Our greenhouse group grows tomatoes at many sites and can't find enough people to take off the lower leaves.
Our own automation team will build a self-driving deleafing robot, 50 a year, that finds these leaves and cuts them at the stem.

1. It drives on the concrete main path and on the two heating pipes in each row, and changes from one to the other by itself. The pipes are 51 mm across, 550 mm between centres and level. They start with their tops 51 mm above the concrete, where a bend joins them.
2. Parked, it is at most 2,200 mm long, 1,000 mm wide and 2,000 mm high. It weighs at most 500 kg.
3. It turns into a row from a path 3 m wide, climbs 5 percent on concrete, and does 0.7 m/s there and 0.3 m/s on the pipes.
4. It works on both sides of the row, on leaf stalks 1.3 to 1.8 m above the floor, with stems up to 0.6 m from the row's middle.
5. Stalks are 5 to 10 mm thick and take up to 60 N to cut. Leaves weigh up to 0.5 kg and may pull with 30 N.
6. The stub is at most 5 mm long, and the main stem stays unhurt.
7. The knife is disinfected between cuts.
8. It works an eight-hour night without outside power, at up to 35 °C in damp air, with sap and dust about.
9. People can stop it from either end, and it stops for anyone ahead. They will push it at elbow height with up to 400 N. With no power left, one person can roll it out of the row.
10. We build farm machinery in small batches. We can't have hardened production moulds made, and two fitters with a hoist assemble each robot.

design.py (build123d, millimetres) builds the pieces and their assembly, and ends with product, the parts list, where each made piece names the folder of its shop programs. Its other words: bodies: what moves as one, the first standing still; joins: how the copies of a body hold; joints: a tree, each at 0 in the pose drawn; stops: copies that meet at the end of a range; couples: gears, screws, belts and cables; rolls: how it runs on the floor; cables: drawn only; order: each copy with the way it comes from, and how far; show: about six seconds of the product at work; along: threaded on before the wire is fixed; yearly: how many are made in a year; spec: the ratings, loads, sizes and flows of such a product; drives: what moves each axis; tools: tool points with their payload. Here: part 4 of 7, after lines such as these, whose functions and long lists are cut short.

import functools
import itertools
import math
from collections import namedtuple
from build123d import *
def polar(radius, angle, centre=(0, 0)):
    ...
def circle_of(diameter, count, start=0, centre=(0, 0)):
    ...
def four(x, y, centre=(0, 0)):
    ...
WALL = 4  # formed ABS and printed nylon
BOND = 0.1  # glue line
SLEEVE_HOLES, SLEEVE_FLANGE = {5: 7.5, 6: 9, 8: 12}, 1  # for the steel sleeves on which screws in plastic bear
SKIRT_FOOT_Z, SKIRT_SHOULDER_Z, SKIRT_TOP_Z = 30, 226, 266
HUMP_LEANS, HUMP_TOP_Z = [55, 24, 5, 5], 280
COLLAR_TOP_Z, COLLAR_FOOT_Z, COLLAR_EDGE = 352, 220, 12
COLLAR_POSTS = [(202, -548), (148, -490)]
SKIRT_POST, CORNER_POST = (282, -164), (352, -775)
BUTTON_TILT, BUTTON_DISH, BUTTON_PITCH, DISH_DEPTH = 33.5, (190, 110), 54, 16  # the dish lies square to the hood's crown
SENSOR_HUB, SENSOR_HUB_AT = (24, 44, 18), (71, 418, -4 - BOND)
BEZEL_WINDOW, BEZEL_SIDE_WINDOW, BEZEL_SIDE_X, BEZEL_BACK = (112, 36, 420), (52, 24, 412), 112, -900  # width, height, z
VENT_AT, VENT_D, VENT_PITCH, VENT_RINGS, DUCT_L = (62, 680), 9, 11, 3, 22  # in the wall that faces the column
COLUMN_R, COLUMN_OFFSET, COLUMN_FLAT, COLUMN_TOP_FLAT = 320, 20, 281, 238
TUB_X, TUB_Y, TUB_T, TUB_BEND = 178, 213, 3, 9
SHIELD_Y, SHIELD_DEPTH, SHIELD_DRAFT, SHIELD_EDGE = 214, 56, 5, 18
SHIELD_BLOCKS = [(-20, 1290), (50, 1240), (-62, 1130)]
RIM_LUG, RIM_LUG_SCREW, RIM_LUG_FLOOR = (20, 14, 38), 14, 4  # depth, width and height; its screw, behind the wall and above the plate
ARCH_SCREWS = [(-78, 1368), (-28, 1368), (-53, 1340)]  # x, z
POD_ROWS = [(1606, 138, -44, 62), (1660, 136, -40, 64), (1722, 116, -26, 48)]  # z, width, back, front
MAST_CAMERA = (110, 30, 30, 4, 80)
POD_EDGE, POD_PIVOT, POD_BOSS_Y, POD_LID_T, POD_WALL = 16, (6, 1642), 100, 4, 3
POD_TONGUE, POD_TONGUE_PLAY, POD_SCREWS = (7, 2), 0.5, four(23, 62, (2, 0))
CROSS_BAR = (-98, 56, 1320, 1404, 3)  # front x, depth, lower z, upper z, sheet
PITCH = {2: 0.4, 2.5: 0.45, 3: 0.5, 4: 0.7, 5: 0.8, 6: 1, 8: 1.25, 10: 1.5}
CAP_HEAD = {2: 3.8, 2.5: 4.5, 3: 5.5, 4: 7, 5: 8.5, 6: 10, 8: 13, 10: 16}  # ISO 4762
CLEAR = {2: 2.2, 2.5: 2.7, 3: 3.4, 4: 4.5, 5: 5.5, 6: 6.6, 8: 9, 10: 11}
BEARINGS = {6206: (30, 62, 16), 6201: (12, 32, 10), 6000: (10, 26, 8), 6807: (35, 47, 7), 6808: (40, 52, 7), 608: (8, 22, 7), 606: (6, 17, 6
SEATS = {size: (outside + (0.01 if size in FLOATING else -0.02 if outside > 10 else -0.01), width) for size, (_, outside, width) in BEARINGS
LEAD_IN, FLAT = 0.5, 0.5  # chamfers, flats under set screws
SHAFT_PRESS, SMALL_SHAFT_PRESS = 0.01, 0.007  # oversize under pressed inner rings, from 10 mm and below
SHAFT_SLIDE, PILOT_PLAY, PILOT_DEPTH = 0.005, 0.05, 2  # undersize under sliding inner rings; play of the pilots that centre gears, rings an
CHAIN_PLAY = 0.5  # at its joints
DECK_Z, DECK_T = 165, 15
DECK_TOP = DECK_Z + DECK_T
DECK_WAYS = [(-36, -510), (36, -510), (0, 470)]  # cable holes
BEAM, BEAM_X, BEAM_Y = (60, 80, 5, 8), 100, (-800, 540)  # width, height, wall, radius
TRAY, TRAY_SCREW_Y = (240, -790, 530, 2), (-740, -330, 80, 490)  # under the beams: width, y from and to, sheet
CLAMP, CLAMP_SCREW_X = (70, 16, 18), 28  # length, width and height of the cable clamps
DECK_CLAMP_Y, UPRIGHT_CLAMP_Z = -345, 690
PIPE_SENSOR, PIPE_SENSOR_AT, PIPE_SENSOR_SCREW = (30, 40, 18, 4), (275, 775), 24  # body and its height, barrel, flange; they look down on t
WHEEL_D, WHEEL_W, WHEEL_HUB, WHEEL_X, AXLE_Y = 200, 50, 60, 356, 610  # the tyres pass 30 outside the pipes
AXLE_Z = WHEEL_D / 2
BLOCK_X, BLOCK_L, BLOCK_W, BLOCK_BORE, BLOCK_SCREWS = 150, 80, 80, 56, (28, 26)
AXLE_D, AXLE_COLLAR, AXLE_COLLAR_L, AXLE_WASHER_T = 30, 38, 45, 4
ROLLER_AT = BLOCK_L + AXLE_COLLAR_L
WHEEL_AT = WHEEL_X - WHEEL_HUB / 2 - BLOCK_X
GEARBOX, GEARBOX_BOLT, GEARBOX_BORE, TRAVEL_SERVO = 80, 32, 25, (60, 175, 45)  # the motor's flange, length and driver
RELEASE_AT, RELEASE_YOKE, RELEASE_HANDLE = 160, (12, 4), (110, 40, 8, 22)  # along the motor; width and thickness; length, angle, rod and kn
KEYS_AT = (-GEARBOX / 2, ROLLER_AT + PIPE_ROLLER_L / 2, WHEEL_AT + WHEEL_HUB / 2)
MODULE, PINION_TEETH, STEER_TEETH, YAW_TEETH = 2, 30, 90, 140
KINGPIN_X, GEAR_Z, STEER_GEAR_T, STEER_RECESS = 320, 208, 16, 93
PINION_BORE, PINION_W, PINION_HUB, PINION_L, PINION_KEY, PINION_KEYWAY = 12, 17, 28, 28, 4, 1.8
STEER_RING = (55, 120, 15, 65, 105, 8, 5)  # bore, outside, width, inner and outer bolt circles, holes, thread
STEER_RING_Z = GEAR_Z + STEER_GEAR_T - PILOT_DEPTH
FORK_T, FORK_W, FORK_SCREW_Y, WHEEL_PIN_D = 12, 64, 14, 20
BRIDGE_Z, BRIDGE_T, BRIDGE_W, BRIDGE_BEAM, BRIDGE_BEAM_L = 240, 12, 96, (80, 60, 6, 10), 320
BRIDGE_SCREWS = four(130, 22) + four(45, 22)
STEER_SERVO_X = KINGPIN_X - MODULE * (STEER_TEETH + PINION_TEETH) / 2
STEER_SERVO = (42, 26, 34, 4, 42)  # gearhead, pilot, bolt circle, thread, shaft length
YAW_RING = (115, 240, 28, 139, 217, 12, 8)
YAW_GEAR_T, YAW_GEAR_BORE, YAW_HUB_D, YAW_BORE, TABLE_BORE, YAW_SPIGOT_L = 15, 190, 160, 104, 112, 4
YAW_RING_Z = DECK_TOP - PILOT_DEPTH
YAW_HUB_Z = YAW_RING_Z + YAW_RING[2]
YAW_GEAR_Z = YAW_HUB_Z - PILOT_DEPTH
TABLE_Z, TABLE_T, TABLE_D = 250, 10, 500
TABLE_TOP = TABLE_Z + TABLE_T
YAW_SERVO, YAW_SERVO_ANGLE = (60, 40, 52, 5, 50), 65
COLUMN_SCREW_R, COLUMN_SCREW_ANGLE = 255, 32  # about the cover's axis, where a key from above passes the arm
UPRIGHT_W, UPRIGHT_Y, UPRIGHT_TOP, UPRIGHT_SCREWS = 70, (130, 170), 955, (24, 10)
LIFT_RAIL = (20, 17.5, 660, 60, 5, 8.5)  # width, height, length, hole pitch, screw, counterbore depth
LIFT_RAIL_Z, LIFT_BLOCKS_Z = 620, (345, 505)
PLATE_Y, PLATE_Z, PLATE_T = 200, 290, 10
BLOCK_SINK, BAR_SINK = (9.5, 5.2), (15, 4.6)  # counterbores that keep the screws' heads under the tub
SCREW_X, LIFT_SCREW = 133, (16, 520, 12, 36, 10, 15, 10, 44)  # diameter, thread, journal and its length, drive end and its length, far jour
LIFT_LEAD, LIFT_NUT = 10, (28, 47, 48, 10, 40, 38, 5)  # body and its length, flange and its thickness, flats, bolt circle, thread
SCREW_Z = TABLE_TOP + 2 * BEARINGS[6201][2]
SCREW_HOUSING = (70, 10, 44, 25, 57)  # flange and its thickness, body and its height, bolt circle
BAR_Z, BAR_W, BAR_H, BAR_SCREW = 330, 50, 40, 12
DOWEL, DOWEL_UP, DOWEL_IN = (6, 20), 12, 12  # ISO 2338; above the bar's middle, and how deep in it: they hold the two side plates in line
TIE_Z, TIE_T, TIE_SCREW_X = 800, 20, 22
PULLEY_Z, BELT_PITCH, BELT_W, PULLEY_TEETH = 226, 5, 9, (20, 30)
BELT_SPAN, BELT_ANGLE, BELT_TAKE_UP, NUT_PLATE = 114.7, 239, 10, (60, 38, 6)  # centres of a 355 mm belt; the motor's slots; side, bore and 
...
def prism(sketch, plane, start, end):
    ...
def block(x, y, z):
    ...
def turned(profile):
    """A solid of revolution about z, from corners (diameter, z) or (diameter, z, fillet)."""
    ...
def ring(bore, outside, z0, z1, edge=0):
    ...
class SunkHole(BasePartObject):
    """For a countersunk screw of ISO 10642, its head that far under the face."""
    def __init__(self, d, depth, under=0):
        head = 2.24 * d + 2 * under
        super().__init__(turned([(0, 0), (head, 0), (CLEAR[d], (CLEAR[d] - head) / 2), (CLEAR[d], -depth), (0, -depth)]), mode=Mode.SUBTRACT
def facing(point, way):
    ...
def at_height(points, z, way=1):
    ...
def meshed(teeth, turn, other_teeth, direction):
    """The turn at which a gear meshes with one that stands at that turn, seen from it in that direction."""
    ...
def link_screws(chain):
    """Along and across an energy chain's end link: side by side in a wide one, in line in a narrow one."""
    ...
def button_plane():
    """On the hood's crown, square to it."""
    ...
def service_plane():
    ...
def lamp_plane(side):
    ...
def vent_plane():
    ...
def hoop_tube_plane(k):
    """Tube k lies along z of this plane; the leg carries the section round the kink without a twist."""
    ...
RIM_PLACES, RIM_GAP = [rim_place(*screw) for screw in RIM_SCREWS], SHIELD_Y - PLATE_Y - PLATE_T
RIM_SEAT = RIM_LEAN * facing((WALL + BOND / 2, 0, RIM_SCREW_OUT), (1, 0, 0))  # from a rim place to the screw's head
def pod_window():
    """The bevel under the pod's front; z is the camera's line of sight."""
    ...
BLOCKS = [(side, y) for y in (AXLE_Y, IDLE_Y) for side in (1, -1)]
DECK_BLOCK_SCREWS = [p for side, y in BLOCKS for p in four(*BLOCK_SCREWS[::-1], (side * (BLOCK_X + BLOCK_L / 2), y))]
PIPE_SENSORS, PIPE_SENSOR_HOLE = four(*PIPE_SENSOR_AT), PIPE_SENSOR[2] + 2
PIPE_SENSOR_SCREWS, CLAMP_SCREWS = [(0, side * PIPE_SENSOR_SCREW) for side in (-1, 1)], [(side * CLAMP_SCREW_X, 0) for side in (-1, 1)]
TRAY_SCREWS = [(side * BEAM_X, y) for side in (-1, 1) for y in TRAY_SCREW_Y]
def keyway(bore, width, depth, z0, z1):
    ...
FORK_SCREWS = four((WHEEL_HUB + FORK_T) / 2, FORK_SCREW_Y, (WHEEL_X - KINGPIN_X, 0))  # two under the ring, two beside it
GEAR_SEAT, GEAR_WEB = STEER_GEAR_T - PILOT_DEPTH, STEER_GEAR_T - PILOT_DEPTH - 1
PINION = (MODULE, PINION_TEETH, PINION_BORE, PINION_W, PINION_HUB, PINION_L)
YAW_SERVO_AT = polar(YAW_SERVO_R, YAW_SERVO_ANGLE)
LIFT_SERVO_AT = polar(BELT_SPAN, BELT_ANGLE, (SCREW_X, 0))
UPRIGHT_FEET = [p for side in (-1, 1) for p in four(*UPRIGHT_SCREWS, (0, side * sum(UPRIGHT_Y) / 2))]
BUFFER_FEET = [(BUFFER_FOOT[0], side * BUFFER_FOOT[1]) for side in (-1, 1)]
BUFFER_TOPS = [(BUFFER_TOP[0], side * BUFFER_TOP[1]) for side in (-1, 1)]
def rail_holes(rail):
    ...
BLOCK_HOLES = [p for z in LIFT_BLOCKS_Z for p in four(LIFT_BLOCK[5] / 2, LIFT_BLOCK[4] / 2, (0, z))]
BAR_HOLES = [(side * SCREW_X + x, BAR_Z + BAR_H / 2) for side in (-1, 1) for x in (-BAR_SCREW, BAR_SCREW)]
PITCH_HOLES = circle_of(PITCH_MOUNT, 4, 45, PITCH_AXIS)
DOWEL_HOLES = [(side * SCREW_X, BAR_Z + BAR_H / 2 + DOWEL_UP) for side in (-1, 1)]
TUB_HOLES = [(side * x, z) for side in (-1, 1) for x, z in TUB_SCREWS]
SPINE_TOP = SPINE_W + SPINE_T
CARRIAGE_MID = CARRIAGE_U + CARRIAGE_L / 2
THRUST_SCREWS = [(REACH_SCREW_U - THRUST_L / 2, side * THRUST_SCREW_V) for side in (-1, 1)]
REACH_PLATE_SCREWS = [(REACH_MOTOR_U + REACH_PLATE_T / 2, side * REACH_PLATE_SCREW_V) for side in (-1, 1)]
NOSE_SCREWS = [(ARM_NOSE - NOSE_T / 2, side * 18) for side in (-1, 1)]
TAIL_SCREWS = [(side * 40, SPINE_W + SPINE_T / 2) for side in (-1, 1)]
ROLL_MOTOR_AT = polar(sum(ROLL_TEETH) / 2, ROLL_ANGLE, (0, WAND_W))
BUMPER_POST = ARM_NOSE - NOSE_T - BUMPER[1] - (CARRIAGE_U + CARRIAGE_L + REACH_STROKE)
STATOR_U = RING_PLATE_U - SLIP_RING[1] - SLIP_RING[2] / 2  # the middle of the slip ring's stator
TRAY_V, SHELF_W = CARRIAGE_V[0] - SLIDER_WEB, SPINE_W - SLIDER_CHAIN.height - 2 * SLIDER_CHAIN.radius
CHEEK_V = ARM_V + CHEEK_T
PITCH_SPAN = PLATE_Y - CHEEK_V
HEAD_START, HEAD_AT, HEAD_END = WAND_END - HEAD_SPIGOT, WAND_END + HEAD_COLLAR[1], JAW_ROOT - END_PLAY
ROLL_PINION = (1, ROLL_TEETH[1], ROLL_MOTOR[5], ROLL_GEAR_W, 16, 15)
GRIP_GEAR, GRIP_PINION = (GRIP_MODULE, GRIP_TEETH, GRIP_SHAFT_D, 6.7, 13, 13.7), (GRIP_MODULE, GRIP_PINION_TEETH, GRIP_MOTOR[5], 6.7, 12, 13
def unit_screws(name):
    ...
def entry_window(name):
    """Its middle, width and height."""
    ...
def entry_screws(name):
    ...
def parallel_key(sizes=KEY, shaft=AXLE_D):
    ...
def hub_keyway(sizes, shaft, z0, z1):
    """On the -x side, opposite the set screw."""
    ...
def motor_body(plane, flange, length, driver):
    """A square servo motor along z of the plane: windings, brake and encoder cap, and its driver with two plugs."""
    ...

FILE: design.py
@once
def geared_servo_case(sizes):
    """Its flange lies on z = 0, the shaft points down."""
    size, pilot, bolts, thread, _ = sizes
    with BuildPart() as case:
        Cylinder(size / 2, 1.4 * size, align=LOW)
        Cylinder(pilot / 2, 2, align=HIGH)
        add(motor_body(Plane.XY.offset(1.4 * size), size, 2.4 * size, 0.8 * size))
        Hole(PINION_BORE / 2 + 0.1, 20)
        with PolarLocations(bolts / 2, 4, 45):
            Hole(thread / 2, 2.5 * thread)
    return case.part


@once
def keyed_shaft(length):
    with BuildPart() as shaft:
        add(turned([(0, -length), (PINION_BORE - 1, -length), (PINION_BORE, LEAD_IN - length), (PINION_BORE, 20), (0, 20)]))
        add(keyway(PINION_BORE, PINION_KEY, 1.5, 2 - length, 22 - length))
    return shaft.part


@once
def servo_case(sizes):
    flange, pilot, bolts, thread, d, _, length = sizes
    with BuildPart() as case:
        Box(flange, flange, 1.5 * thread, align=LOW)
        Cylinder(pilot / 2, 2.5, align=HIGH)
        with BuildSketch() as section:
            Rectangle(flange, flange)
            chamfer(section.vertices(), 0.33 * flange)
        extrude(amount=length)
        with Locations((0, flange / 2 + 2, length - 16)):
            Box(flange / 3, 24, 22)  # plug
        Hole(d / 2 + 0.1, 30)
        with PolarLocations(bolts / 2, 4, 45):
            Hole(CLEAR[thread] / 2, 1.5 * thread)
    return case.part


@once
def motor_shaft(d, length, flat=0, flat_to=None):
    with BuildPart() as shaft:
        add(turned([(0, -length), (d - 0.6, -length), (d, 0.3 - length), (d, 12), (0, 12)]))
        add(block((d / 2 - flat, d), (-d, d), (-(flat_to or length), -3)), mode=Mode.SUBTRACT)
    return shaft.part


@once
def gear_motor_case(sizes):
    d, length, pilot, bolts, thread, shaft, _ = sizes
    with BuildPart() as case:
        add(turned([(0, -2), (pilot, -2), (pilot, 0), (d, 0), (d, 0.42 * length), (d - 1, 0.42 * length), (d - 1, length - 10), (d - 4, length - 10), (d - 4, length), (0, length)]))
        Hole(shaft / 2 + 0.1, 12)
        with PolarLocations(bolts / 2, 2, 90):
            Hole(thread / 2, 6)
    return case.part


@once
def blade_drive_case():
    with BuildPart() as case:
        add(gear_motor_case((GRIP_MOTOR[0], BLADE_DRIVE_L, *GRIP_MOTOR[2:])))
        Hole(3.05, 10)
        with Locations((0, 0, BLADE_STROKE + 12)):
            Cylinder(4.55, BLADE_STROKE + 4, align=HIGH, mode=Mode.SUBTRACT)
    return case.part


@once
def blade_drive_rod():
    back = CAGE_U - BLADE_STROKE - 12
    return turned([(0, back), (9, back), (9, back + 4), (6, back + 4), (6, ROD_U), (3, ROD_U), (3, ROD_U + 7), (0, ROD_U + 7)])


@once
def pitch_drive_case():
    """Its back lies on z = 0, with a spigot; the output flange is on top."""
    d, top, pilot = PITCH_DRIVE, PITCH_SPAN - 2, PITCH_PILOT - PILOT_PLAY
    with BuildPart() as case:
        add(turned([(PITCH_BORE, -PITCH_PILOT_L), (pilot - 1, -PITCH_PILOT_L), (pilot, LEAD_IN - PITCH_PILOT_L), (pilot, 0), (d - 6, 0), (d - 6, 40), (d - 10, 40), (d - 10, 84), (d, 84), (d, top), (PITCH_FLANGE + 0.2, top), (PITCH_FLANGE + 0.2, top - 16), (PITCH_BORE, top - 16)]))
        with PolarLocations(PITCH_MOUNT / 2, 4, 45):
            Hole(3, 12)
    return case.part


@once
def pitch_drive_flange():
    pilot = SEATS[6807][0] - 0.03
    with BuildPart() as flange:
        add(turned([(PITCH_BORE, PITCH_SPAN - 18), (PITCH_FLANGE, PITCH_SPAN - 18), (PITCH_FLANGE, PITCH_SPAN), (pilot, PITCH_SPAN), (pilot, PITCH_SPAN + 3), (PITCH_BORE, PITCH_SPAN + 3)]))
        with Locations(*at_height(circle_of(PITCH_BOLTS, 6), PITCH_SPAN)):
            Hole(2.5, 12)
    return flange.part


def rail_section(rail, play):
    w, h = rail[0] / 2 + play, rail[1]
    half = [(w, 0), (w, 0.45 * h), (w - 0.13 * h, 0.58 * h), (w - 0.13 * h, 0.68 * h), (w, 0.8 * h), (w, h + play)]
    return outline(half + [(-x, y) for x, y in half[::-1]])


@once
def profile_rail(sizes):
    with BuildPart() as rail:
        add(prism(rail_section(sizes, 0), Plane.YZ, -sizes[2] / 2, sizes[2] / 2))
        with Locations(*[(s, 0, sizes[1]) for s in rail_holes(sizes)]):
            CounterBoreHole(CLEAR[sizes[4]] / 2, CAP_HEAD[sizes[4]] / 2 + 0.4, sizes[5])
    return rail.part


@once
def rail_block(sizes, rail):
    width, length, top, gap, along, across, thread, depth = sizes
    with BuildPart() as runner:
        add(block((-0.34 * length, 0.34 * length), (-width / 2, width / 2), (gap, top)))
        add(block((-length / 2, length / 2), (0.5 - width / 2, width / 2 - 0.5), (gap, top - 1)))
        add(prism(rail_section(rail, 0.1), Plane.YZ, -length, length), mode=Mode.SUBTRACT)
        with Locations(*at_height(four(along / 2, across / 2), top)):
            Hole(thread / 2, depth)
    return runner.part


@once
def ball_screw(sizes, keys=()):
    """Its ends are machined to order: the thrust bearings slide on, the far bearing is pressed on."""
    d, length, journal, journal_l, drive, drive_l, far, far_l = sizes
    end, top, journal, seat = -journal_l - drive_l, length + far_l, journal - SHAFT_SLIDE, far + (SHAFT_PRESS if far >= 10 else SMALL_SHAFT_PRESS)
    beyond = [(seat, length + 9), (far - 0.02, length + 10), (far - 0.02, top - LEAD_IN)] if keys else [(seat, top - LEAD_IN)]
    with BuildPart() as screw:
        add(turned([(0, end), (drive - 1, end), (drive, end + LEAD_IN), (drive, -journal_l), (journal, -journal_l), (journal, 0), (d, 0), (d, length - 2), (far + 3, length), (seat, length), *beyond, (far - 1, top), (0, top)]))
        if keys:
            add(block((drive / 2 - FLAT, d), (-d, d), (end, -journal_l)), mode=Mode.SUBTRACT)
            add([Pos(0, 0, z) * Rot(0, 0, 180) * parallel_key(SCREW_KEY, drive) for z in keys], mode=Mode.SUBTRACT)
    return screw.part


@once
def lift_servo_shaft():
    d, length = SERVO_60[4:6]
    with BuildPart() as shaft:
        add(motor_shaft(d, length, FLAT))
        add(Pos(0, 0, MOTOR_KEY[2] / 2 + 1 - length) * Rot(0, 0, 180) * parallel_key(MOTOR_KEY, d))
    return shaft.part


@once
def brake_case():
    d, height, rotor, rotor_h = LIFT_BRAKE
    with BuildPart() as case:
        add(turned([(20, 0), (d, 0), (d, height - 1), (d - 2, height), (0, height), (0, rotor_h + 5), (20, rotor_h + 5), (20, rotor_h + 2.2), (rotor + 0.4, rotor_h + 2.2), (rotor + 0.4, 1.8), (20, 1.8)]))
        with Locations(*at_height(circle_of(*BRAKE_BOLTS), height)):
            CounterBoreHole(CLEAR[4] / 2, 3.75, 5)
    return case.part


@once
def brake_rotor():
    _, _, d, height = LIFT_BRAKE
    with BuildPart() as rotor:
        add(turned(ring(LIFT_SCREW[6], d, 2, height + 2)))
        add(hub_keyway(SCREW_KEY, LIFT_SCREW[6], 0, height + 2), mode=Mode.SUBTRACT)
    return rotor.part


@once
def ball_nut(sizes, d, tapped):
    """The flange lies under z = 0, the body above."""
    body, length, flange, t, flats, bolts, thread = sizes
    with BuildPart() as nut:
        add(turned([(d + 0.2, -t), (flange, -t), (flange, 0), (body, 0), (body, length - 1), (body - 2, length), (d + 0.2, length)]))
        Box(flange, flats, 200, mode=Mode.INTERSECT)
        with PolarLocations(bolts / 2, 4, 45):
            Hole((thread if tapped else CLEAR[thread]) / 2)
    return nut.part


@once
def lock_nut(d, outside, height):
    with BuildPart() as nut:
        add(turned([(d, -height), (outside, -height), (outside, -1), (1.5 * d, -1), (1.5 * d, 0), (d, 0)]))
        with PolarLocations(outside / 2, 4):
            Box(3, 3, 3 * height, mode=Mode.SUBTRACT)
    return nut.part


def pulley_d(teeth):
    return teeth * BELT_PITCH / math.pi - 1.14


@once
def timing_pulley(teeth, bore, key):
    d = pulley_d(teeth)
    with BuildPart() as pulley:
        add(turned([(bore, 0), (d + 5, 0), (d + 5, 1), (d, 1), (d, BELT_W + 2), (d + 5, BELT_W + 2), (d + 5, BELT_W + 3), (bore + 12, BELT_W + 3), (bore + 12, 18), (bore, 18)]))
        with Locations(facing((bore / 2 + 6, 0, 15), (1, 0, 0))):
            Hole(2, 8)
        add(hub_keyway(key, bore, 0, 18), mode=Mode.SUBTRACT)
    return pulley.part


@once
def timing_belt():
    """The large pulley stands at the origin, the small one along +x."""
    small, large = (pulley_d(teeth) / 2 for teeth in PULLEY_TEETH)
    angle = math.degrees(math.acos((large - small) / BELT_SPAN))
    with BuildPart() as belt:
        with BuildSketch():
            for grow, mode in ((1.8, Mode.ADD), (0.02, Mode.SUBTRACT)):
                with BuildLine():
                    a = ThreePointArc(*[polar(large + grow, t) for t in (angle, 180, -angle)])
                    b = ThreePointArc(*[polar(small + grow, t, (BELT_SPAN, 0)) for t in (-angle, 0, angle)])
                    Line(a @ 1, b @ 0)
                    Line(b @ 1, a @ 0)
                make_face(mode=mode)
        extrude(amount=BELT_W)
    return belt.part


@once
def coupling():
    d, length = COUPLING
    return turned([(SERVO_40[4], 0), (d, 0), (d, 8), (d - 4, 8), (d - 4, length - 8), (d, length - 8), (d, length), (REACH_SCREW[4], length), (REACH_SCREW[4], length / 2 + 1), (SERVO_40[4], length / 2 + 1)])


@once
def rubber_buffer(sizes):
    d, height, thread = sizes
    return turned([(0, -1.5 * thread), (thread, -1.5 * thread), (thread, 0), (d, 0), (d, height - 1), (d - 2, height), (0, height)])


@once
def retaining_ring():
    return turned(ring(BEARINGS[6808][0] - 2, BEARINGS[6808][0] + 3.6, 0, 1.4))


@once
def battery():
    w, length, height = BATTERY
    with BuildPart() as pack:
        Box(w, length, height, align=LOW)
        fillet(pack.edges().filter_by(Axis.Z), 12)
        Box(2 * BATTERY_SCREWS[0] + 30, 2 * BATTERY_SCREWS[1] + 24, 5, align=LOW)
        with Locations(*four(*BATTERY_SCREWS)):
            Hole(CLEAR[8] / 2)
        with Locations(*[(x, BATTERY_PLUG_Y, height) for x in BATTERY_PLUGS.values()]):
            Cylinder(13, BATTERY_PLUG_H, align=LOW)  # keyed sockets
    return pack.part


@once
def panel_unit(name):
    """A boxed unit on its base plate, with keyed plugs or capped studs on its front, and fins above them if it is fanless."""
    _, w, h, depth, plugs = UNITS[name]
    with BuildPart() as unit:
        Box(w, h, abs(depth), align=LOW)
        Box(w + 22, h, UNIT_FLANGE, align=LOW)
        if w > 100 and h > 90:
            with Locations((0, 32, abs(depth))):
                with GridLocations(14, 0, int(w / 14) - 1, 1):
                    Box(8, h, 16, mode=Mode.SUBTRACT)
        for x, y, d in plugs.values():
            with Locations((x, y, abs(depth))):
                Cylinder(d / 2, PLUG_H, align=LOW)
        with Locations(*unit_screws(name)):
            Hole(CLEAR[4] / 2)
    return unit.part

@once
def cover_seal():
    """Drawn at its free thickness."""
    (w, h, _, corner), (out, width, t) = COVER, COVER_SEAL
    with BuildPart() as strip:
        with BuildSketch():
            for grow, mode in ((out + width, Mode.ADD), (out, Mode.SUBTRACT)):
                RectangleRounded(w + 2 * grow, h + 2 * grow, corner + grow, mode=mode)
        extrude(amount=t)
    return strip.part


@once
def cable_entry(name):
    """Drawn where it lies on the panel, with its gasket and its slit grommets in one."""
    middle, w, h = entry_window(name)
    with BuildPart() as entry:
        with BuildSketch():
            with Locations(middle):
                RectangleRounded(w + 2 * ENTRY_RIM, h + 2 * ENTRY_RIM, 4)
            for x, height, d in ENTRIES[name].values():
                with Locations((x, height)):
                    Circle(d / 2, mode=Mode.SUBTRACT)
            with Locations(*entry_screws(name)):
                Circle(CLEAR[4] / 2, mode=Mode.SUBTRACT)
        extrude(amount=-ENTRY_T)
        if name == "Signal entry":
            with Locations((*BREATHER[:2], -ENTRY_T)):
                Cylinder(BREATHER[2] / 2, 6, align=HIGH)
    return entry.part


@once
def arm_driver():
    """Drawn with its five keyed plugs, which stand in the near shield."""
    w, h, depth = DRIVER
    with BuildPart() as driver:
        with Locations(DRIVER_AT):
            Box(w, h, depth, align=HIGH)
            Box(36, DRIVER_SCREWS[1][1] - DRIVER_SCREWS[0][1] + 14, 3, align=HIGH)
        for x, z, d, length in DRIVER_PLUGS.values():
            with Locations((x, z)):
                Cylinder(d / 2, length, align=LOW)
        with Locations(*DRIVER_SCREWS):
            Hole(CLEAR[4] / 2)
    return driver.part


@once
def panel_device(head, rise):
    """A 22 mm device: its collar lies on z = 0."""
    top = [(20, 11), (20, rise - 19), (head, rise - 19), (head, rise - 6), (0.7 * head, rise), (0, rise)] if head > 30 else [(head, 11), (head, rise - 1), (head - 2, rise), (0, rise)]
    return turned([(0, -14), (22, -14), (22, 0), (29.5, 0), (29.5, 11), *top])


@once
def contact_block():
    with BuildPart() as contacts:
        Cylinder(14.5, 12, align=HIGH)
        add(block((-10, 10), (-19, 19), (-43, -12)))
        Hole(11, 11)
    return contacts.part


@once
def isolator():
    d, length = ISOLATOR_BODY
    with BuildPart() as switch:
        add(turned([(22, 0), (34, 0), (34, -10), (d, -10), (d, PLUG_H - length), (0, PLUG_H - length), (0, -11), (22, -11)]))
        with Locations(*at_height(four(ISOLATOR_STUDS, ISOLATOR_STUDS), -length)):
            Cylinder(9, PLUG_H, align=LOW)
    return switch.part


@once
def sensor(w, h, depth, corner, base):
    """Looks along +z through two lenses that are base apart."""
    with BuildPart() as body:
        with BuildSketch():
            RectangleRounded(w, h, corner)
        extrude(amount=depth)
        with Locations((-base / 2, 0, depth), (base / 2, 0, depth)):
            Sphere(min(h, base) / 4, mode=Mode.SUBTRACT)
    return body.part


def nose_sensor(window, depth):
    w, h, _ = window
    return sensor(w - 2 * BOND, h - 2 * BOND, depth, h / 3 - BOND, w / 2)


@once
def sleeve(thread, length, flanged=True):
    """Reaches down from z = 0; its screw bears on the flange."""
    bore, outside, rim = thread + 0.4, SLEEVE_HOLES[thread] - 0.2, 2 * thread + 2
    flange = [(rim, 0), (rim, SLEEVE_FLANGE), (bore, SLEEVE_FLANGE)] if flanged else [(bore, 0)]
    return turned([(bore, -length), (outside, -length), (outside, 0), *flange])


@once
def grommet(bore, hole, length, lip):
    """Its lip lies on z = 0; the second lip is drawn as oversize."""
    return turned([(bore, -length), (hole + 0.3, -length), (hole + 0.3, 0), (hole + 2 * lip, 0), (hole + 2 * lip, lip), (bore, lip)])


@once
def fan():
    side, depth, bore, _ = FAN
    with BuildPart() as frame_and_hub:
        with BuildSketch():
            RectangleRounded(side, side, 4)
            Circle(bore / 2, mode=Mode.SUBTRACT)
            Circle(bore / 4)
            Rectangle(side, 2)
            Rectangle(2, side)
            with Locations(*FAN_SCREWS):
                Circle(2.2, mode=Mode.SUBTRACT)
        extrude(amount=depth)
    return frame_and_hub.part


@once
def sensor_hub():
    with BuildPart() as hub:
        Box(*SENSOR_HUB, align=HIGH)
    return hub.part


@once
def pipe_sensor():
    """Stands on the deck and looks down through it."""
    body, height, barrel, flange = PIPE_SENSOR
    with BuildPart() as unit:
        with BuildSketch():
            SlotCenterToCenter(2 * PIPE_SENSOR_SCREW, 14, rotation=90)
        extrude(amount=flange)
        Cylinder(body / 2, height, align=LOW)
        Cylinder(barrel / 2, DECK_T, align=HIGH)
        with Locations(*PIPE_SENSOR_SCREWS):
            Hole(CLEAR[4] / 2)
    return unit.part


@once
def uv_lamp():
    with BuildPart() as lamp:
        Box(*UV_LAMP, align=LOW)
    return lamp.part


@once
def shaft_bush():
    bore, outside, length = SHAFT_BUSH
    return turned(ring(bore + 0.04, outside + 0.03, -length, 0, 0.2))


@once
def shaft_seal():
    with BuildPart() as seal:
        Torus((SHAFT_BUSH[0] + SHAFT_SEAL[0]) / 2, SHAFT_SEAL[0] / 2)
    return seal.part


@once
def slider_hub():
    """Drawn with its three keyed plugs."""
    with BuildPart() as hub:
        Box(*SLIDER_HUB, align=LOW)
        for end, w, d, length in SLIDER_PLUGS.values():
            with Locations(facing((end * SLIDER_HUB[0] / 2, w - SLIDER_HUB_W, SLIDER_HUB[2] / 2), (end, 0, 0))):
                Cylinder(d / 2, length, align=LOW)
        with Locations(*at_height(SLIDER_HUB_SCREWS, SLIDER_HUB[2])):
            CounterBoreHole(CLEAR[3] / 2, 3, 4)
    return hub.part


@once
def end_link(chain, thread, tapped=False):
    """Its floor lies on z = 0, and the cables run along x; threaded inserts need a thicker floor."""
    with BuildPart() as link:
        add(block((0, chain.end), (-chain.width / 2, chain.width / 2), (0, chain.height)))
        add(block((0, chain.end), (chain.side - chain.width / 2, chain.width / 2 - chain.side), (SLIDER_SHELF if tapped else chain.floor, chain.height)), mode=Mode.SUBTRACT)
        with Locations(*at_height(link_screws(chain), chain.floor)):
            if chain.floor > 3:
                SunkHole(thread, chain.floor)
            else:
                Hole((thread if tapped else CLEAR[thread]) / 2)
    return link.part


@once
def energy_chain(chain, thread):
    """The fixed end link, the fixed leg and the bend, in one piece as they lie with the axis at 0."""
    with BuildPart() as body:
        with BuildSketch(Plane.YZ) as section:
            with Locations((0, chain.height / 2)):
                Rectangle(chain.width, chain.height)
                Rectangle(chain.width - 2 * chain.side, chain.height - 2 * chain.floor, mode=Mode.SUBTRACT)
        extrude(amount=chain.leg)
        revolve(Plane.YZ * section.sketch_local, Axis((0, 0, chain.height / 2 + chain.radius), (0, 1, 0)), 180)
        add(Pos(chain.leg, 0) * end_link(chain, thread))
    return body.part


@once
def slip_ring_rotor():
    d, length, _ = SLIP_RING
    with BuildPart() as rotor:
        add(turned([(0, 0), (d, 0), (d, 0.2 - length), (10, 0.2 - length), (10, -length - 8), (0, -length - 8)]))
        with Locations(*SLIP_RING_SCREWS):
            Hole(1.5, length)
    return rotor.part


@once
def slip_ring_stator():
    """Its middle is the origin; the torque arm points along +x."""
    d, _, length = SLIP_RING
    with BuildPart() as stator:
        Cylinder(d / 2, length)
        with Locations((-CARRIAGE_V[0] / 2, -TORQUE_ARM_UP)):
            Box(-CARRIAGE_V[0], TORQUE_ARM, TORQUE_ARM)
        with Locations((0, 0, length / 2)):
            Hole(5.05, 8.1)
        with Locations(facing((-CARRIAGE_V[0], -TORQUE_ARM_UP, 0), (1, 0, 0))):
            Hole(1.5, 8)
    return stator.part


@once
def arm_camera():
    """Drawn with its plug, which reaches through the nose plate."""
    with BuildPart() as camera:
        add(sensor(*CAMERA, 3, CAMERA_BASE))
        with Locations((ARM_WAY[0], 0)):
            Cylinder(CAMERA_PLUG[0] / 2, CAMERA_PLUG[1], align=HIGH)
    return camera.part


@once
def dowel():
    return turned(ring(0, DOWEL[0], 0, DOWEL[1], DOWEL[0] / 10))


# ======== Where the pieces stand

def frame(origin, x_dir, z_dir):
    return Plane(origin, x_dir=x_dir, z_dir=z_dir).location


def on(base, points, z=0, way=1):
    """Places on one frame or several, with z along the frame's z (way 1) or against it."""
    return [b * p for b in (base if isinstance(base, list) else [base]) for p in at_height(points, z, way)]


def left_of(plane):
    """The place of the mirror image of a piece that lies on this plane."""
    o, x, z = plane.origin, plane.x_dir, plane.z_dir
    return frame((-o.X, o.Y, o.Z), (x.X, -x.Y, -x.Z), (-z.X, z.Y, z.Z))


def both_ends(*places):
    return [end * place for end in (HERE, HALF_TURN) for place in places or [HERE]]


def tapped(d, points, z0, z1, pitch=None, male=False):
    return [{"male": male, "d": d, "pitch": pitch or PITCH[d], "from": [*p, z0], "to": [*p, z1]} for p in points]


HERE, HALF_TURN, FLIP, MIDDLE = Location(), Rot(0, 0, 180), Rot(180, 0, 0), [(0, 0)]
SIDES = (1, -1)
AXLES = [frame((side * BLOCK_X, y, AXLE_Z), (0, side, 0), (side, 0, 0)) for side, y in BLOCKS]
TRAVEL_DRIVES = [AXLES[0], AXLES[1] * HALF_TURN]
KINGPINS = [Pos(side * KINGPIN_X, -AXLE_Y, 0) * Rot(0, 0, 90 - 90 * side) for side in SIDES]
FORKS = [pin * frame((WHEEL_X - KINGPIN_X, 0, AXLE_Z), (0, 1, 0), (1, 0, 0)) for pin in KINGPINS]
STEER_SERVOS = [pin * Pos(STEER_SERVO_X - KINGPIN_X, 0, 0) for pin in KINGPINS]
STEER_PINIONS = [servo * Rot(0, 0, meshed(STEER_TEETH, 0, PINION_TEETH, 180) % (360 / PINION_TEETH) + 96) for servo in STEER_SERVOS]
YAW_PINION = Pos(*YAW_SERVO_AT) * Rot(0, 0, meshed(YAW_TEETH, 0, PINION_TEETH, YAW_SERVO_ANGLE) % (360 / PINION_TEETH) + 240)
PINIONS = [place * Pos(0, 0, GEAR_Z - 1) for place in (*STEER_PINIONS, YAW_PINION)]
BRIDGE = Pos(0, -AXLE_Y, BRIDGE_Z)
UPRIGHTS = both_ends(Pos(0, sum(UPRIGHT_Y) / 2, TABLE_TOP))
LIFT_RAILS = [frame((0, side * UPRIGHT_Y[1], 0), (0, 0, 1), (0, side, 0)) for side in SIDES]
LIFT_AXIS, LIFT_SERVO = Pos(SCREW_X, 0, 0), Pos(*LIFT_SERVO_AT)
PULLEYS = [LIFT_SERVO * Pos(0, 0, PULLEY_Z) * Rot(0, 0, -90), LIFT_AXIS * Pos(0, 0, PULLEY_Z)]
NEAR, FAR = Plane.XZ.offset(PLATE_Y).location, Plane.XZ.offset(-PLATE_Y).location  # the side plates' inner faces; z points to -y on both
CROSS = frame((CROSS_BAR[0], 0, sum(CROSS_BAR[2:4]) / 2), (0, -1, 0), (-1, 0, 0))
ARM = Pos(PITCH_AXIS[0], 0, PITCH_AXIS[1]) * Rot(0, -PITCH_ANGLE, 0)  # u, v, w
ACROSS = ARM * frame((0, 0, 0), (0, 1, 0), (1, 0, 0))  # v, w, u
FLANK = ARM * Plane.XZ.location  # u, w, -v
CUTTER = ACROSS * Pos(0, WAND_W, 0) * HALF_TURN
JAW = CUTTER * Plane.YZ.location * Pos(0, JAW_ROOT)
PITCH_ENDS = [frame((PITCH_AXIS[0], -side * PLATE_Y, PITCH_AXIS[1]), (1, 0, 0), (0, side, 0)) for side in SIDES]
REACH_RAIL_AT = ARM * Pos(0, 0, SPINE_W) * FLIP
REACH_MOTOR = ACROSS * Pos(0, 0, REACH_MOTOR_U) * FLIP * Rot(0, 0, 90)
ROLL_DRIVE = ACROSS * Pos(*ROLL_MOTOR_AT, CARRIAGE_U + 5) * Rot(0, 0, ROLL_ANGLE)
ROLL_PINION_AT = ACROSS * Pos(*ROLL_MOTOR_AT, ROLL_GEAR_U + ROLL_GEAR_W) * Rot(0, 0, meshed(ROLL_TEETH[0], 0, ROLL_TEETH[1], ROLL_ANGLE) % (360 / ROLL_TEETH[1]) + 90) * FLIP
GRIP_TURN = 270 + GRIP_TIMING  # both set screws and both shafts' flats point outward
GRIP_AXES = [CUTTER * turn * Pos(0, GRIP_B) for turn in (HERE, HALF_TURN)]
GRIP_GEARS = [axis * Pos(0, 0, GRIP_GEAR_U + GRIP_GEAR[5]) * Rot(0, 0, GRIP_TURN) * FLIP for axis in GRIP_AXES]
GRIP_PINION_AT = CUTTER * Pos(*GRIP_MOTOR_AT, GRIP_GEAR_U + GRIP_PINION[5]) * Rot(0, 0, meshed(GRIP_TEETH, GRIP_TURN, GRIP_PINION_TEETH, GRIP_PINION_ANGLE) % (360 / GRIP_PINION_TEETH) + 324) * FLIP
HEAD_BUSHES = on(CUTTER, GRIP_SHAFTS, HEAD_END) + on(CUTTER, [ROD_AT], HEAD_START, -1)
SLIDER_HUB_AT, STATOR = FLANK * Pos(CARRIAGE_MID, SLIDER_HUB_W, -TRAY_V), CUTTER * Pos(0, 0, STATOR_U)
CAGE_DRIVES = on(CUTTER, [GRIP_MOTOR_AT, ROD_AT], CAGE_U, -1)
PANEL = frame((0, PANEL_Y, DECK_TOP), (1, 0, 0), (0, -1, 0))
COVER_PLACE = PANEL * Pos(*COVER_AT, PANEL_T + COVER_GAP)
FAN_PLACE = vent_plane().offset(-DUCT_L).location * FLIP
BUTTONS = button_plane().offset(-DISH_DEPTH).location
DEVICES = both_ends(*[BUTTONS * Pos(x, 0, 0) for x in (0, BUTTON_PITCH, -BUTTON_PITCH)], service_plane().offset(BOND).location)
NOSE = frame((0, BEZEL_BACK, 0), (1, 0, 0), (0, -1, 0))
POD_CAMERA = pod_window().offset(-POD_WALL - BOND - MAST_CAMERA[2]).location
COLUMN_BRACKETS = both_ends(*[Pos(-COLUMN_OFFSET, 0, 0) * Rot(0, 0, side * COLUMN_SCREW_ANGLE) for side in (-1, 1)])
SUPPORT = Plane.XZ.offset(-UPRIGHT_Y[0]).location
SHIELDS = [Plane.XZ.offset(-side * SHIELD_Y).location for side in (-1, 1)]
RIM_LUGS = [shield * place * turn for shield, turn in zip(SHIELDS, (HERE, FLIP)) for place in RIM_PLACES]
DECK_CLAMP, UPRIGHT_CLAMP = frame((0, DECK_CLAMP_Y, DECK_Z), (1, 0, 0), (0, 0, -1)), frame((0, -UPRIGHT_Y[0], UPRIGHT_CLAMP_Z), (1, 0, 0), (0, 1, 0))
SUPPORT_CLAMP, PLATE_CLAMP = SUPPORT * Pos(CHAIN_CLAMP_X, SUPPORT_CLAMP_Z, CHAIN_SUPPORT[3]) * HALF_TURN, frame((CHAIN_CLAMP_X, -PLATE_Y, PLATE_CLAMP_Z), (-1, 0, 0), (0, 1, 0))
CLAMPS = [DECK_CLAMP, UPRIGHT_CLAMP, SUPPORT_CLAMP, PLATE_CLAMP]
LIFT_CHAIN_AT = SUPPORT * Pos(CHAIN_X, CHAIN_BEND_Z, CHAIN_SUPPORT[3]) * Rot(0, 0, 90)
SLIDER_CHAIN_AT = ARM * Pos(LOOP_U, LOOP_V, SPINE_W) * FLIP
COLLAR_SCREWS = [(side * x, y) for side in SIDES for x, y in COLLAR_POSTS]
SKIRT_SEATS = at_height(four(*SKIRT_POST), HUMP_TOP_Z) + at_height(four(*CORNER_POST), SKIRT_TOP_Z)
AXLE_ENDS = [axle * end for k, axle in enumerate(AXLES) for end in (Pos(0, 0, -GEARBOX * (k < 2)) * FLIP, Pos(0, 0, WHEEL_AT + WHEEL_HUB * (k < 2)))]
PITCH_FLANGE_AT = ARM * frame((0, -PLATE_Y, 0), (1, 0, 0), (0, 1, 0))
SADDLE = ARM * Pos(CARRIAGE_MID, 0, CARRIAGE_W[1])
HOOP_PLANES = [hoop_tube_plane(k) for k in range(4)]
LAMPS = both_ends(*[lamp_plane(side).location for side in SIDES])
SAME = None  # stands where the piece above it does


def on_panel(name):
    places, _, _, depth, _ = UNITS[name]
    return [PANEL * Pos(x, y, PANEL_T if depth > 0 else 0) * Rot(0, 0 if depth > 0 else 180, 0) for x, y in places]


def unit_screw_places():
    return [p for name in UNITS for p in on(on_panel(name), unit_screws(name), UNIT_FLANGE)]


def hub_screw(gear, sizes, length, flat=0):
    """The set screw in a pinion's hub, its tip on the shaft."""
    return gear * facing((flat - sizes[2] / 2 - length, 0, (sizes[3] + sizes[5]) / 2), (-1, 0, 0))


def moving_end(place, chain):
    return place * Pos(CHAIN_PLAY, 0, chain.height + 2 * chain.radius) * FLIP


def on_flanks(points, v):
    return [FLANK * facing((*p, side * v), (0, 0, side)) for side in SIDES for p in points]


def outside(points, sides=SIDES, t=PLATE_T):
    """On the outer faces of the side plates."""
    return [facing((x, side * (PLATE_Y + t), z), (0, side, 0)) for side in sides for x, z in points]


def inside(points, sides=SIDES, t=0):
    return [facing((x, side * (PLATE_Y - t), z), (0, -side, 0)) for side in sides for x, z in points]


PLACES = {
    # Chassis
    "Deck": [Pos(0, 0, DECK_Z)],
    "Beam": [frame((side * BEAM_X, BEAM_Y[0], DECK_Z - BEAM[1] / 2), (1, 0, 0), (0, 1, 0)) for side in SIDES],
    "Bridge beam": [frame((-BRIDGE_BEAM_L / 2, -AXLE_Y, DECK_TOP + BRIDGE_BEAM[1] / 2), (0, 1, 0), (1, 0, 0))],
    "Collar post": both_ends(*at_height(COLLAR_SCREWS, COLLAR_TOP_Z - WALL)),
    "Skirt post": at_height(four(*SKIRT_POST), HUMP_TOP_Z - WALL),
    "Corner post": at_height(four(*CORNER_POST), SKIRT_TOP_Z - WALL),
    "Deck grommet": at_height(DECK_WAYS, DECK_Z, -1),
    "Cable tray": [Pos(0, 0, DECK_Z - BEAM[1] - TRAY[3])],
    "Tray screw": at_height(TRAY_SCREWS, DECK_Z - BEAM[1] - TRAY[3], -1),
    "Cable clamp": CLAMPS,
    "Clamp screw": on(CLAMPS, CLAMP_SCREWS, CLAMP[2]),
    "Pipe sensor": at_height(PIPE_SENSORS, DECK_TOP),
    "Pipe sensor screw": on(at_height(PIPE_SENSORS, DECK_TOP), PIPE_SENSOR_SCREWS, PIPE_SENSOR[3]),
    # Running gear
    "Axle block": AXLES,
    "Axle block screw": at_height(DECK_BLOCK_SCREWS, DECK_TOP - 0.3),
    "Wheel-side bearing inner": on(AXLES, MIDDLE, BLOCK_L - BEARINGS[6206][2]),
    "Wheel-side bearing outer": SAME,
    "Drive-side bearing inner": AXLES,
    "Drive-side bearing outer": SAME,
    "Axle spacer": on(AXLES, MIDDLE, BEARINGS[6206][2]),
    "Drive axle": AXLES[:2],
    "Idle axle": AXLES[2:],
    "Roller key": on(AXLES, MIDDLE, KEYS_AT[1]),
    "Wheel key": on(AXLES[:2], MIDDLE, KEYS_AT[2]),
    "Drive key": on(AXLES[:2], MIDDLE, KEYS_AT[0]),
    "Pipe roller": on(AXLES, MIDDLE, ROLLER_AT),
    "Drive wheel": on(AXLES[:2], MIDDLE, WHEEL_AT + WHEEL_HUB / 2),
    "Travel drive": TRAVEL_DRIVES,
    "Travel drive output": AXLES[:2],
    "Brake release": on(TRAVEL_DRIVES, [(RELEASE_AT, 0)], -GEARBOX / 2),
    "Travel drive screw": on(AXLES[:2], four(GEARBOX_BOLT, GEARBOX_BOLT), -GEARBOX, -1),
    "Axle washer": AXLE_ENDS,
    "Axle screw": on(AXLE_ENDS, MIDDLE, AXLE_WASHER_T),
    # Steering
    "Steering gear": on(KINGPINS, MIDDLE, GEAR_Z),
    "Fork cheek": [fork * Pos(0, 0, z) for fork in FORKS for z in (WHEEL_HUB / 2, -WHEEL_HUB / 2 - FORK_T)],
    "Fork screw": [pin * at for pin in KINGPINS for at in at_height(FORK_SCREWS[:2], GEAR_Z + GEAR_WEB) + at_height(FORK_SCREWS[2:], GEAR_Z + STEER_GEAR_T)],
    "Steered wheel": FORKS,
    "Steered wheel bearings": SAME,
    "Wheel pin": FORKS,
    "Wheel pin screw": [fork * turn * Pos(0, 0, WHEEL_HUB / 2 + FORK_T) for fork in FORKS for turn in (HERE, FLIP)],
    "Steering ring inner": on(KINGPINS, MIDDLE, STEER_RING_Z),
    "Steering ring outer": SAME,
    "Steering gear screw": on(KINGPINS, circle_of(*STEER_RING[4:6]), STEER_RING_Z + STEER_RING[2] - 5.5),
    "Ring spacer": on(KINGPINS, MIDDLE, STEER_RING_Z + STEER_RING[2]),
    "Steering bridge": [BRIDGE],
    "Steering ring screw": on(KINGPINS, circle_of(STEER_RING[3], STEER_RING[5]), BRIDGE_Z + BRIDGE_T),
    "Bridge screw": on(BRIDGE, BRIDGE_SCREWS, BRIDGE_T),
    "Steering servo": on(STEER_SERVOS, MIDDLE, BRIDGE_Z + BRIDGE_T),
    "Steering servo shaft": on(STEER_PINIONS, MIDDLE, BRIDGE_Z + BRIDGE_T),
    "Steering servo screw": on(STEER_SERVOS, circle_of(STEER_SERVO[2], 4, 45), BRIDGE_Z, -1),
    "Pinion": PINIONS,
    "Pinion screw": [hub_screw(pinion, PINION, 8) for pinion in PINIONS],
    # Yaw
    "Yaw ring inner": [Pos(0, 0, YAW_RING_Z)],
    "Yaw ring outer": SAME,
    "Yaw gear": [Pos(0, 0, YAW_GEAR_Z)],
    "Yaw gear screw": at_height(circle_of(*YAW_RING[4:6]), YAW_GEAR_Z + YAW_GEAR_T - 1.5),
    "Yaw hub": [Pos(0, 0, YAW_HUB_Z)],
    "Turntable": [Pos(0, 0, TABLE_Z)],
    "Turntable screw": at_height(circle_of(YAW_RING[3], YAW_RING[5]), TABLE_TOP),
    "Yaw servo": [Pos(*YAW_SERVO_AT, TABLE_TOP)],
    "Yaw servo shaft": on(YAW_PINION, MIDDLE, TABLE_TOP),
    "Yaw servo screw": at_height(circle_of(YAW_SERVO[2], 4, 45, YAW_SERVO_AT), TABLE_Z, -1),
    # Lift
    "Upright": UPRIGHTS,
    "Upright screw": at_height(UPRIGHT_FEET, TABLE_Z, -1),
    "Lift rail": on(LIFT_RAILS, [(LIFT_RAIL_Z, 0)]),
    "Lift block": on(LIFT_RAILS, [(z, 0) for z in LIFT_BLOCKS_Z]),
    "Lift rail screw": on(LIFT_RAILS, [(LIFT_RAIL_Z + s, 0) for s in rail_holes(LIFT_RAIL)], LIFT_RAIL[1] - LIFT_RAIL[5]),
    "Lift screw": on(LIFT_AXIS, MIDDLE, SCREW_Z),
    "Screw key": [LIFT_AXIS * Pos(0, 0, SCREW_Z + z) * HALF_TURN for z in SCREW_KEYS_AT],
    "Lift nut": on(LIFT_AXIS, MIDDLE, BAR_Z),
    "Lift nut screw": on(LIFT_AXIS, circle_of(LIFT_NUT[5], 4, 45), BAR_Z + BAR_H),
    "Screw housing": on(LIFT_AXIS, MIDDLE, TABLE_TOP),
    "Screw housing screw": on(LIFT_AXIS, circle_of(SCREW_HOUSING[4], 4, 45), TABLE_TOP + SCREW_HOUSING[1]),
    "Lift thrust bearing inner": [LIFT_AXIS * Pos(0, 0, TABLE_TOP + z) for z in (BEARINGS[6201][2], 0)],
    "Lift thrust bearing outer": SAME,
    "Lift lock nut": on(LIFT_AXIS, MIDDLE, TABLE_TOP),
    "Lift servo": on(LIFT_SERVO, MIDDLE, TABLE_TOP),
    "Lift servo shaft": on(PULLEYS[0], MIDDLE, TABLE_TOP - PULLEY_Z),
    "Nut plate": on(LIFT_SERVO, MIDDLE, TABLE_Z - NUT_PLATE[2]),
    "Lift servo screw": on(LIFT_SERVO, circle_of(SERVO_60[2], 4, 45), TABLE_TOP + 1.5 * SERVO_60[3]),
    "Motor pulley": PULLEYS[:1],
    "Screw pulley": PULLEYS[1:],
    "Pulley screw": [pulley * facing((bore / 2 + 6 - FLAT, 0, 15), (1, 0, 0)) for pulley, bore in zip(PULLEYS, (SERVO_60[4], LIFT_SCREW[4]))],
    "Lift belt": [LIFT_AXIS * Pos(0, 0, PULLEY_Z + 1.5) * Rot(0, 0, BELT_ANGLE)],
    "Tie plate": [Pos(0, 0, TIE_Z)],
    "Tie screw": [facing((x, y, TIE_Z + TIE_T / 2), (0, y, 0)) for x, y in four(TIE_SCREW_X, UPRIGHT_Y[1] - 9)],
    "Lift top bearing inner": on(LIFT_AXIS, MIDDLE, TIE_Z),
    "Lift top bearing outer": SAME,
    "Lift brake": on(LIFT_AXIS, MIDDLE, TIE_Z + TIE_T),
    "Lift brake rotor": SAME,
    "Lift brake screw": on(LIFT_AXIS, circle_of(*BRAKE_BOLTS), TIE_Z + TIE_T + LIFT_BRAKE[1] - 5),
    "Lift buffer": at_height(BUFFER_FEET, TABLE_TOP) + at_height(BUFFER_TOPS, TIE_Z, -1),
    # Turret
    "Carriage bar": both_ends(Pos(SCREW_X, 0, BAR_Z)),
    "Dowel": outside(DOWEL_HOLES, t=-DOWEL_IN),
    "Drive side plate": [NEAR],
    "Side plate": [FAR],
    "Lift block screw": outside(BLOCK_HOLES, t=PLATE_T - BLOCK_SINK[1]),
    "Carriage bar screw": outside(BAR_HOLES, t=PLATE_T - BAR_SINK[1]),
    "Chain support": [SUPPORT],
    "Chain support screw": on(SUPPORT * Pos(0, UPRIGHT_CLAMP_Z), CLAMP_SCREWS, CHAIN_SUPPORT[3]),
    "Lift chain": [LIFT_CHAIN_AT],
    "Lift chain end": [moving_end(LIFT_CHAIN_AT, LIFT_CHAIN)],
    "Lift chain screw": on([LIFT_CHAIN_AT * Pos(LIFT_CHAIN.leg, 0), moving_end(LIFT_CHAIN_AT, LIFT_CHAIN)], link_screws(LIFT_CHAIN), LIFT_CHAIN.floor),
    "Pitch drive": PITCH_ENDS[:1],
    "Pitch drive flange": [PITCH_FLANGE_AT],
    "Pitch flange screw": on(PITCH_FLANGE_AT, circle_of(PITCH_BOLTS, 6), PITCH_SPAN + CHEEK_T),
    "Trunnion": PITCH_ENDS[1:],
    "Pitch bearing inner": on(PITCH_ENDS[1], MIDDLE, PITCH_SPAN),
    "Pitch bearing outer": SAME,
    "Bearing cap": [FLANK * Pos(0, 0, -CHEEK_V - BEARING_CAP[2])],
    "Bearing cap screw": on(FLANK, CAP_SCREWS, -CHEEK_V - BEARING_CAP[2], -1),
    "Pitch mount screw": outside(PITCH_HOLES, [-1]),
    "Trunnion screw": outside(PITCH_HOLES, [1], PLATE_T + TRUNNION_FLANGE[2]),
    "Plate grommet": outside([PLATE_WAY], [-1]),
    "Arm driver": [NEAR],
    "Arm driver screw": inside(DRIVER_SCREWS, [-1], 3),
    "Driver box": [NEAR],
    "Driver box screw": outside(DRIVER_BOX_SCREWS, [-1]),
    "Cross bar": [CROSS],
    "Cross bar screw": inside(CROSS_SCREWS, t=CROSS_BAR[4]),
    "Tub front": [HERE],
    "Tub back": [HALF_TURN],
    "Tub screw": outside(TUB_HOLES, t=PLATE_T + TUB_T),
    "Edge trim": [HERE],
    "Near shield": SHIELDS[:1],
    "Far shield": SHIELDS[1:],
    "Shield block": outside(SHIELD_BLOCKS),
    "Shield screw": inside(SHIELD_BLOCKS),
    "Rim lug": RIM_LUGS,
    "Rim lug screw": on(RIM_LUGS, [(-RIM_LUG_SCREW, 0)], RIM_LUG_FLOOR - RIM_GAP),
    "Rim screw": [lug * RIM_SEAT for lug in RIM_LUGS],
    "Near arch leg": [HERE],
    "Far arch leg": [HERE],
    "Arch sleeve": inside(ARCH_SCREWS, t=10),
    "Arch screw": inside(ARCH_SCREWS, t=10 + SLEEVE_FLANGE),
    "Arch crown": [HERE],
    "Pod": [HERE],

    "Pod screw": [facing((POD_PIVOT[0], side * (POD_BOSS_Y + 6), POD_PIVOT[1]), (0, side, 0)) for side in SIDES],
    "Pod lid": [Pos(0, 0, POD_ROWS[0][0] - POD_LID_T)],
    "Pod lid screw": at_height(POD_SCREWS, POD_ROWS[0][0] - POD_LID_T, -1),
    "Mast camera": [POD_CAMERA],
    # Arm
    "Spine": [ARM * Pos(0, 0, SPINE_W)],
    "Near arm side": [ARM],
    "Far arm side": [ARM],
    "Arm side screw": on_flanks(SIDE_SCREWS, ARM_V + SIDE_T),
    "Pitch cheek": [FLANK * Pos(0, 0, ARM_V)],
    "Bearing cheek": [FLANK * Pos(0, 0, -CHEEK_V)],
    "Pitch cheek screw": on_flanks(CHEEK_SCREWS, CHEEK_V),
    "Nose plate": on(ACROSS, MIDDLE, ARM_NOSE - NOSE_T),
    "Nose plate screw": on(ARM, NOSE_SCREWS, SPINE_TOP),
    "Nose bush": on(ACROSS, [(0, WAND_W)], ARM_NOSE),
    "Nose bush screw": on(ACROSS, circle_of(BUSH_BOLTS, 3, 30, (0, WAND_W)), ARM_NOSE + 5),
    "Tail cap": on(ACROSS, MIDDLE, ARM_TAIL),
    "Tail cap screw": on(ACROSS, TAIL_SCREWS, ARM_TAIL - TAIL_SCREW_SEAT, -1),
    "Camera bar": [ACROSS],
    "Arm camera": [ACROSS * Pos(0, CAMERA_BAR[1], CAMERA_BAR[0] + 22 - CAMERA[2])],
    "Camera bar screw": on(ACROSS, CAMERA_BAR_SCREWS, ARM_NOSE - NOSE_T, -1),
    "Strobe box": [ARM],
    "Strobe": [ACROSS * Pos(0, STROBE_W, STROBE_BOX[3][0] - STROBE[2] - 6)],
    "Strobe box screw": on(ARM, STROBE_SCREWS, SPINE_W, -1),
    # Extension
    "Reach rail": [REACH_RAIL_AT * Pos(REACH_RAIL_U, 0, 0)],
    "Reach block": [REACH_RAIL_AT * Pos(CARRIAGE_MID, 0, 0)],
    "Reach rail screw": on(REACH_RAIL_AT, [(REACH_RAIL_U + s, 0) for s in rail_holes(REACH_RAIL)], REACH_RAIL[1] - REACH_RAIL[5]),
    "Reach bumper": on(ACROSS, BUMPERS, REACH_SCREW_U) + on(ACROSS, BUMPERS, ARM_NOSE - NOSE_T - BUMPER_POST, -1),
    "Bumper post": on(ACROSS, BUMPERS, ARM_NOSE - NOSE_T, -1),
    "Slider chain": [SLIDER_CHAIN_AT],
    "Slider chain end": [moving_end(SLIDER_CHAIN_AT, SLIDER_CHAIN)],
    "Slider chain screw": on(SLIDER_CHAIN_AT * Pos(SLIDER_CHAIN.leg, 0), link_screws(SLIDER_CHAIN), SLIDER_CHAIN.floor),
    "Slider tray screw": on(moving_end(SLIDER_CHAIN_AT, SLIDER_CHAIN), link_screws(SLIDER_CHAIN), -SLIDER_SHELF, -1),
    "Saddle": [SADDLE],
    "Reach block screw": on(SADDLE, four(REACH_BLOCK[4] / 2, REACH_BLOCK[5] / 2), 0.2, -1),
    "Saddle screw": on(SADDLE, four(*SADDLE_SCREWS), SADDLE_T),
    "Carriage": on(ACROSS, MIDDLE, CARRIAGE_U),
    "Slider tray": [ARM],
    "Slider hub": [SLIDER_HUB_AT],
    "Slider hub screw": on(SLIDER_HUB_AT, SLIDER_HUB_SCREWS, SLIDER_HUB[2] - 4),
    "Reach screw": on(ACROSS, MIDDLE, REACH_SCREW_U),
    "Reach nut": [ACROSS * Pos(0, 0, CARRIAGE_U + CARRIAGE_L) * FLIP * Rot(0, 0, 90)],
    "Reach nut screw": on(ACROSS, circle_of(REACH_NUT[5], 4, 45), CARRIAGE_U + CARRIAGE_L + REACH_NUT[3]),
    "Thrust block": on(ACROSS, MIDDLE, REACH_SCREW_U - THRUST_L),
    "Thrust block screw": on(ARM, THRUST_SCREWS, SPINE_TOP),
    "Reach thrust bearing inner": on(ACROSS, MIDDLE, REACH_SCREW_U - BEARINGS[608][2]) + on(ACROSS, MIDDLE, REACH_SCREW_U - THRUST_L + BEARINGS[608][2], -1),
    "Reach thrust bearing outer": SAME,
    "Reach spacer": on(ACROSS, MIDDLE, REACH_SCREW_U - THRUST_L + BEARINGS[608][2]),
    "Reach lock nut": on(ACROSS, MIDDLE, REACH_SCREW_U - THRUST_L),
    "Reach nose bearing inner": on(ACROSS, MIDDLE, ARM_NOSE - NOSE_T),
    "Reach nose bearing outer": SAME,
    "Coupling": on(ACROSS, MIDDLE, COUPLING_U),
    "Reach motor plate": on(ACROSS, MIDDLE, REACH_MOTOR_U),
    "Motor plate screw": on(ARM, REACH_PLATE_SCREWS, SPINE_TOP),
    "Reach servo": [REACH_MOTOR],
    "Reach servo shaft": SAME,
    "Reach servo screw": on(REACH_MOTOR, circle_of(SERVO_40[2], 4, 45), 1.5 * SERVO_40[3]),
    # Roll
    "Spindle": [CUTTER],
    "Roll bearing inner": on(CUTTER, MIDDLE, CARRIAGE_U + CARRIAGE_L - BEARINGS[6808][2]) + on(CUTTER, MIDDLE, CARRIAGE_U + BEARINGS[6808][2], -1),
    "Roll bearing outer": SAME,
    "Retaining ring": on(CUTTER, MIDDLE, CARRIAGE_U + CARRIAGE_L),
    "Roll motor": [ROLL_DRIVE],
    "Roll motor shaft": [ROLL_PINION_AT * FLIP * Pos(0, 0, CARRIAGE_U + 5 - ROLL_GEAR_U - ROLL_GEAR_W) * HALF_TURN],
    "Roll motor screw": on(ROLL_DRIVE, circle_of(ROLL_MOTOR[3], 2, 90), -5, -1),
    "Roll pinion": [ROLL_PINION_AT],
    "Roll pinion screw": [hub_screw(ROLL_PINION_AT, ROLL_PINION, 5, FLAT)],
    # Cutter
    "Wand tube": on(CUTTER, MIDDLE, SPINDLE_FLOOR),
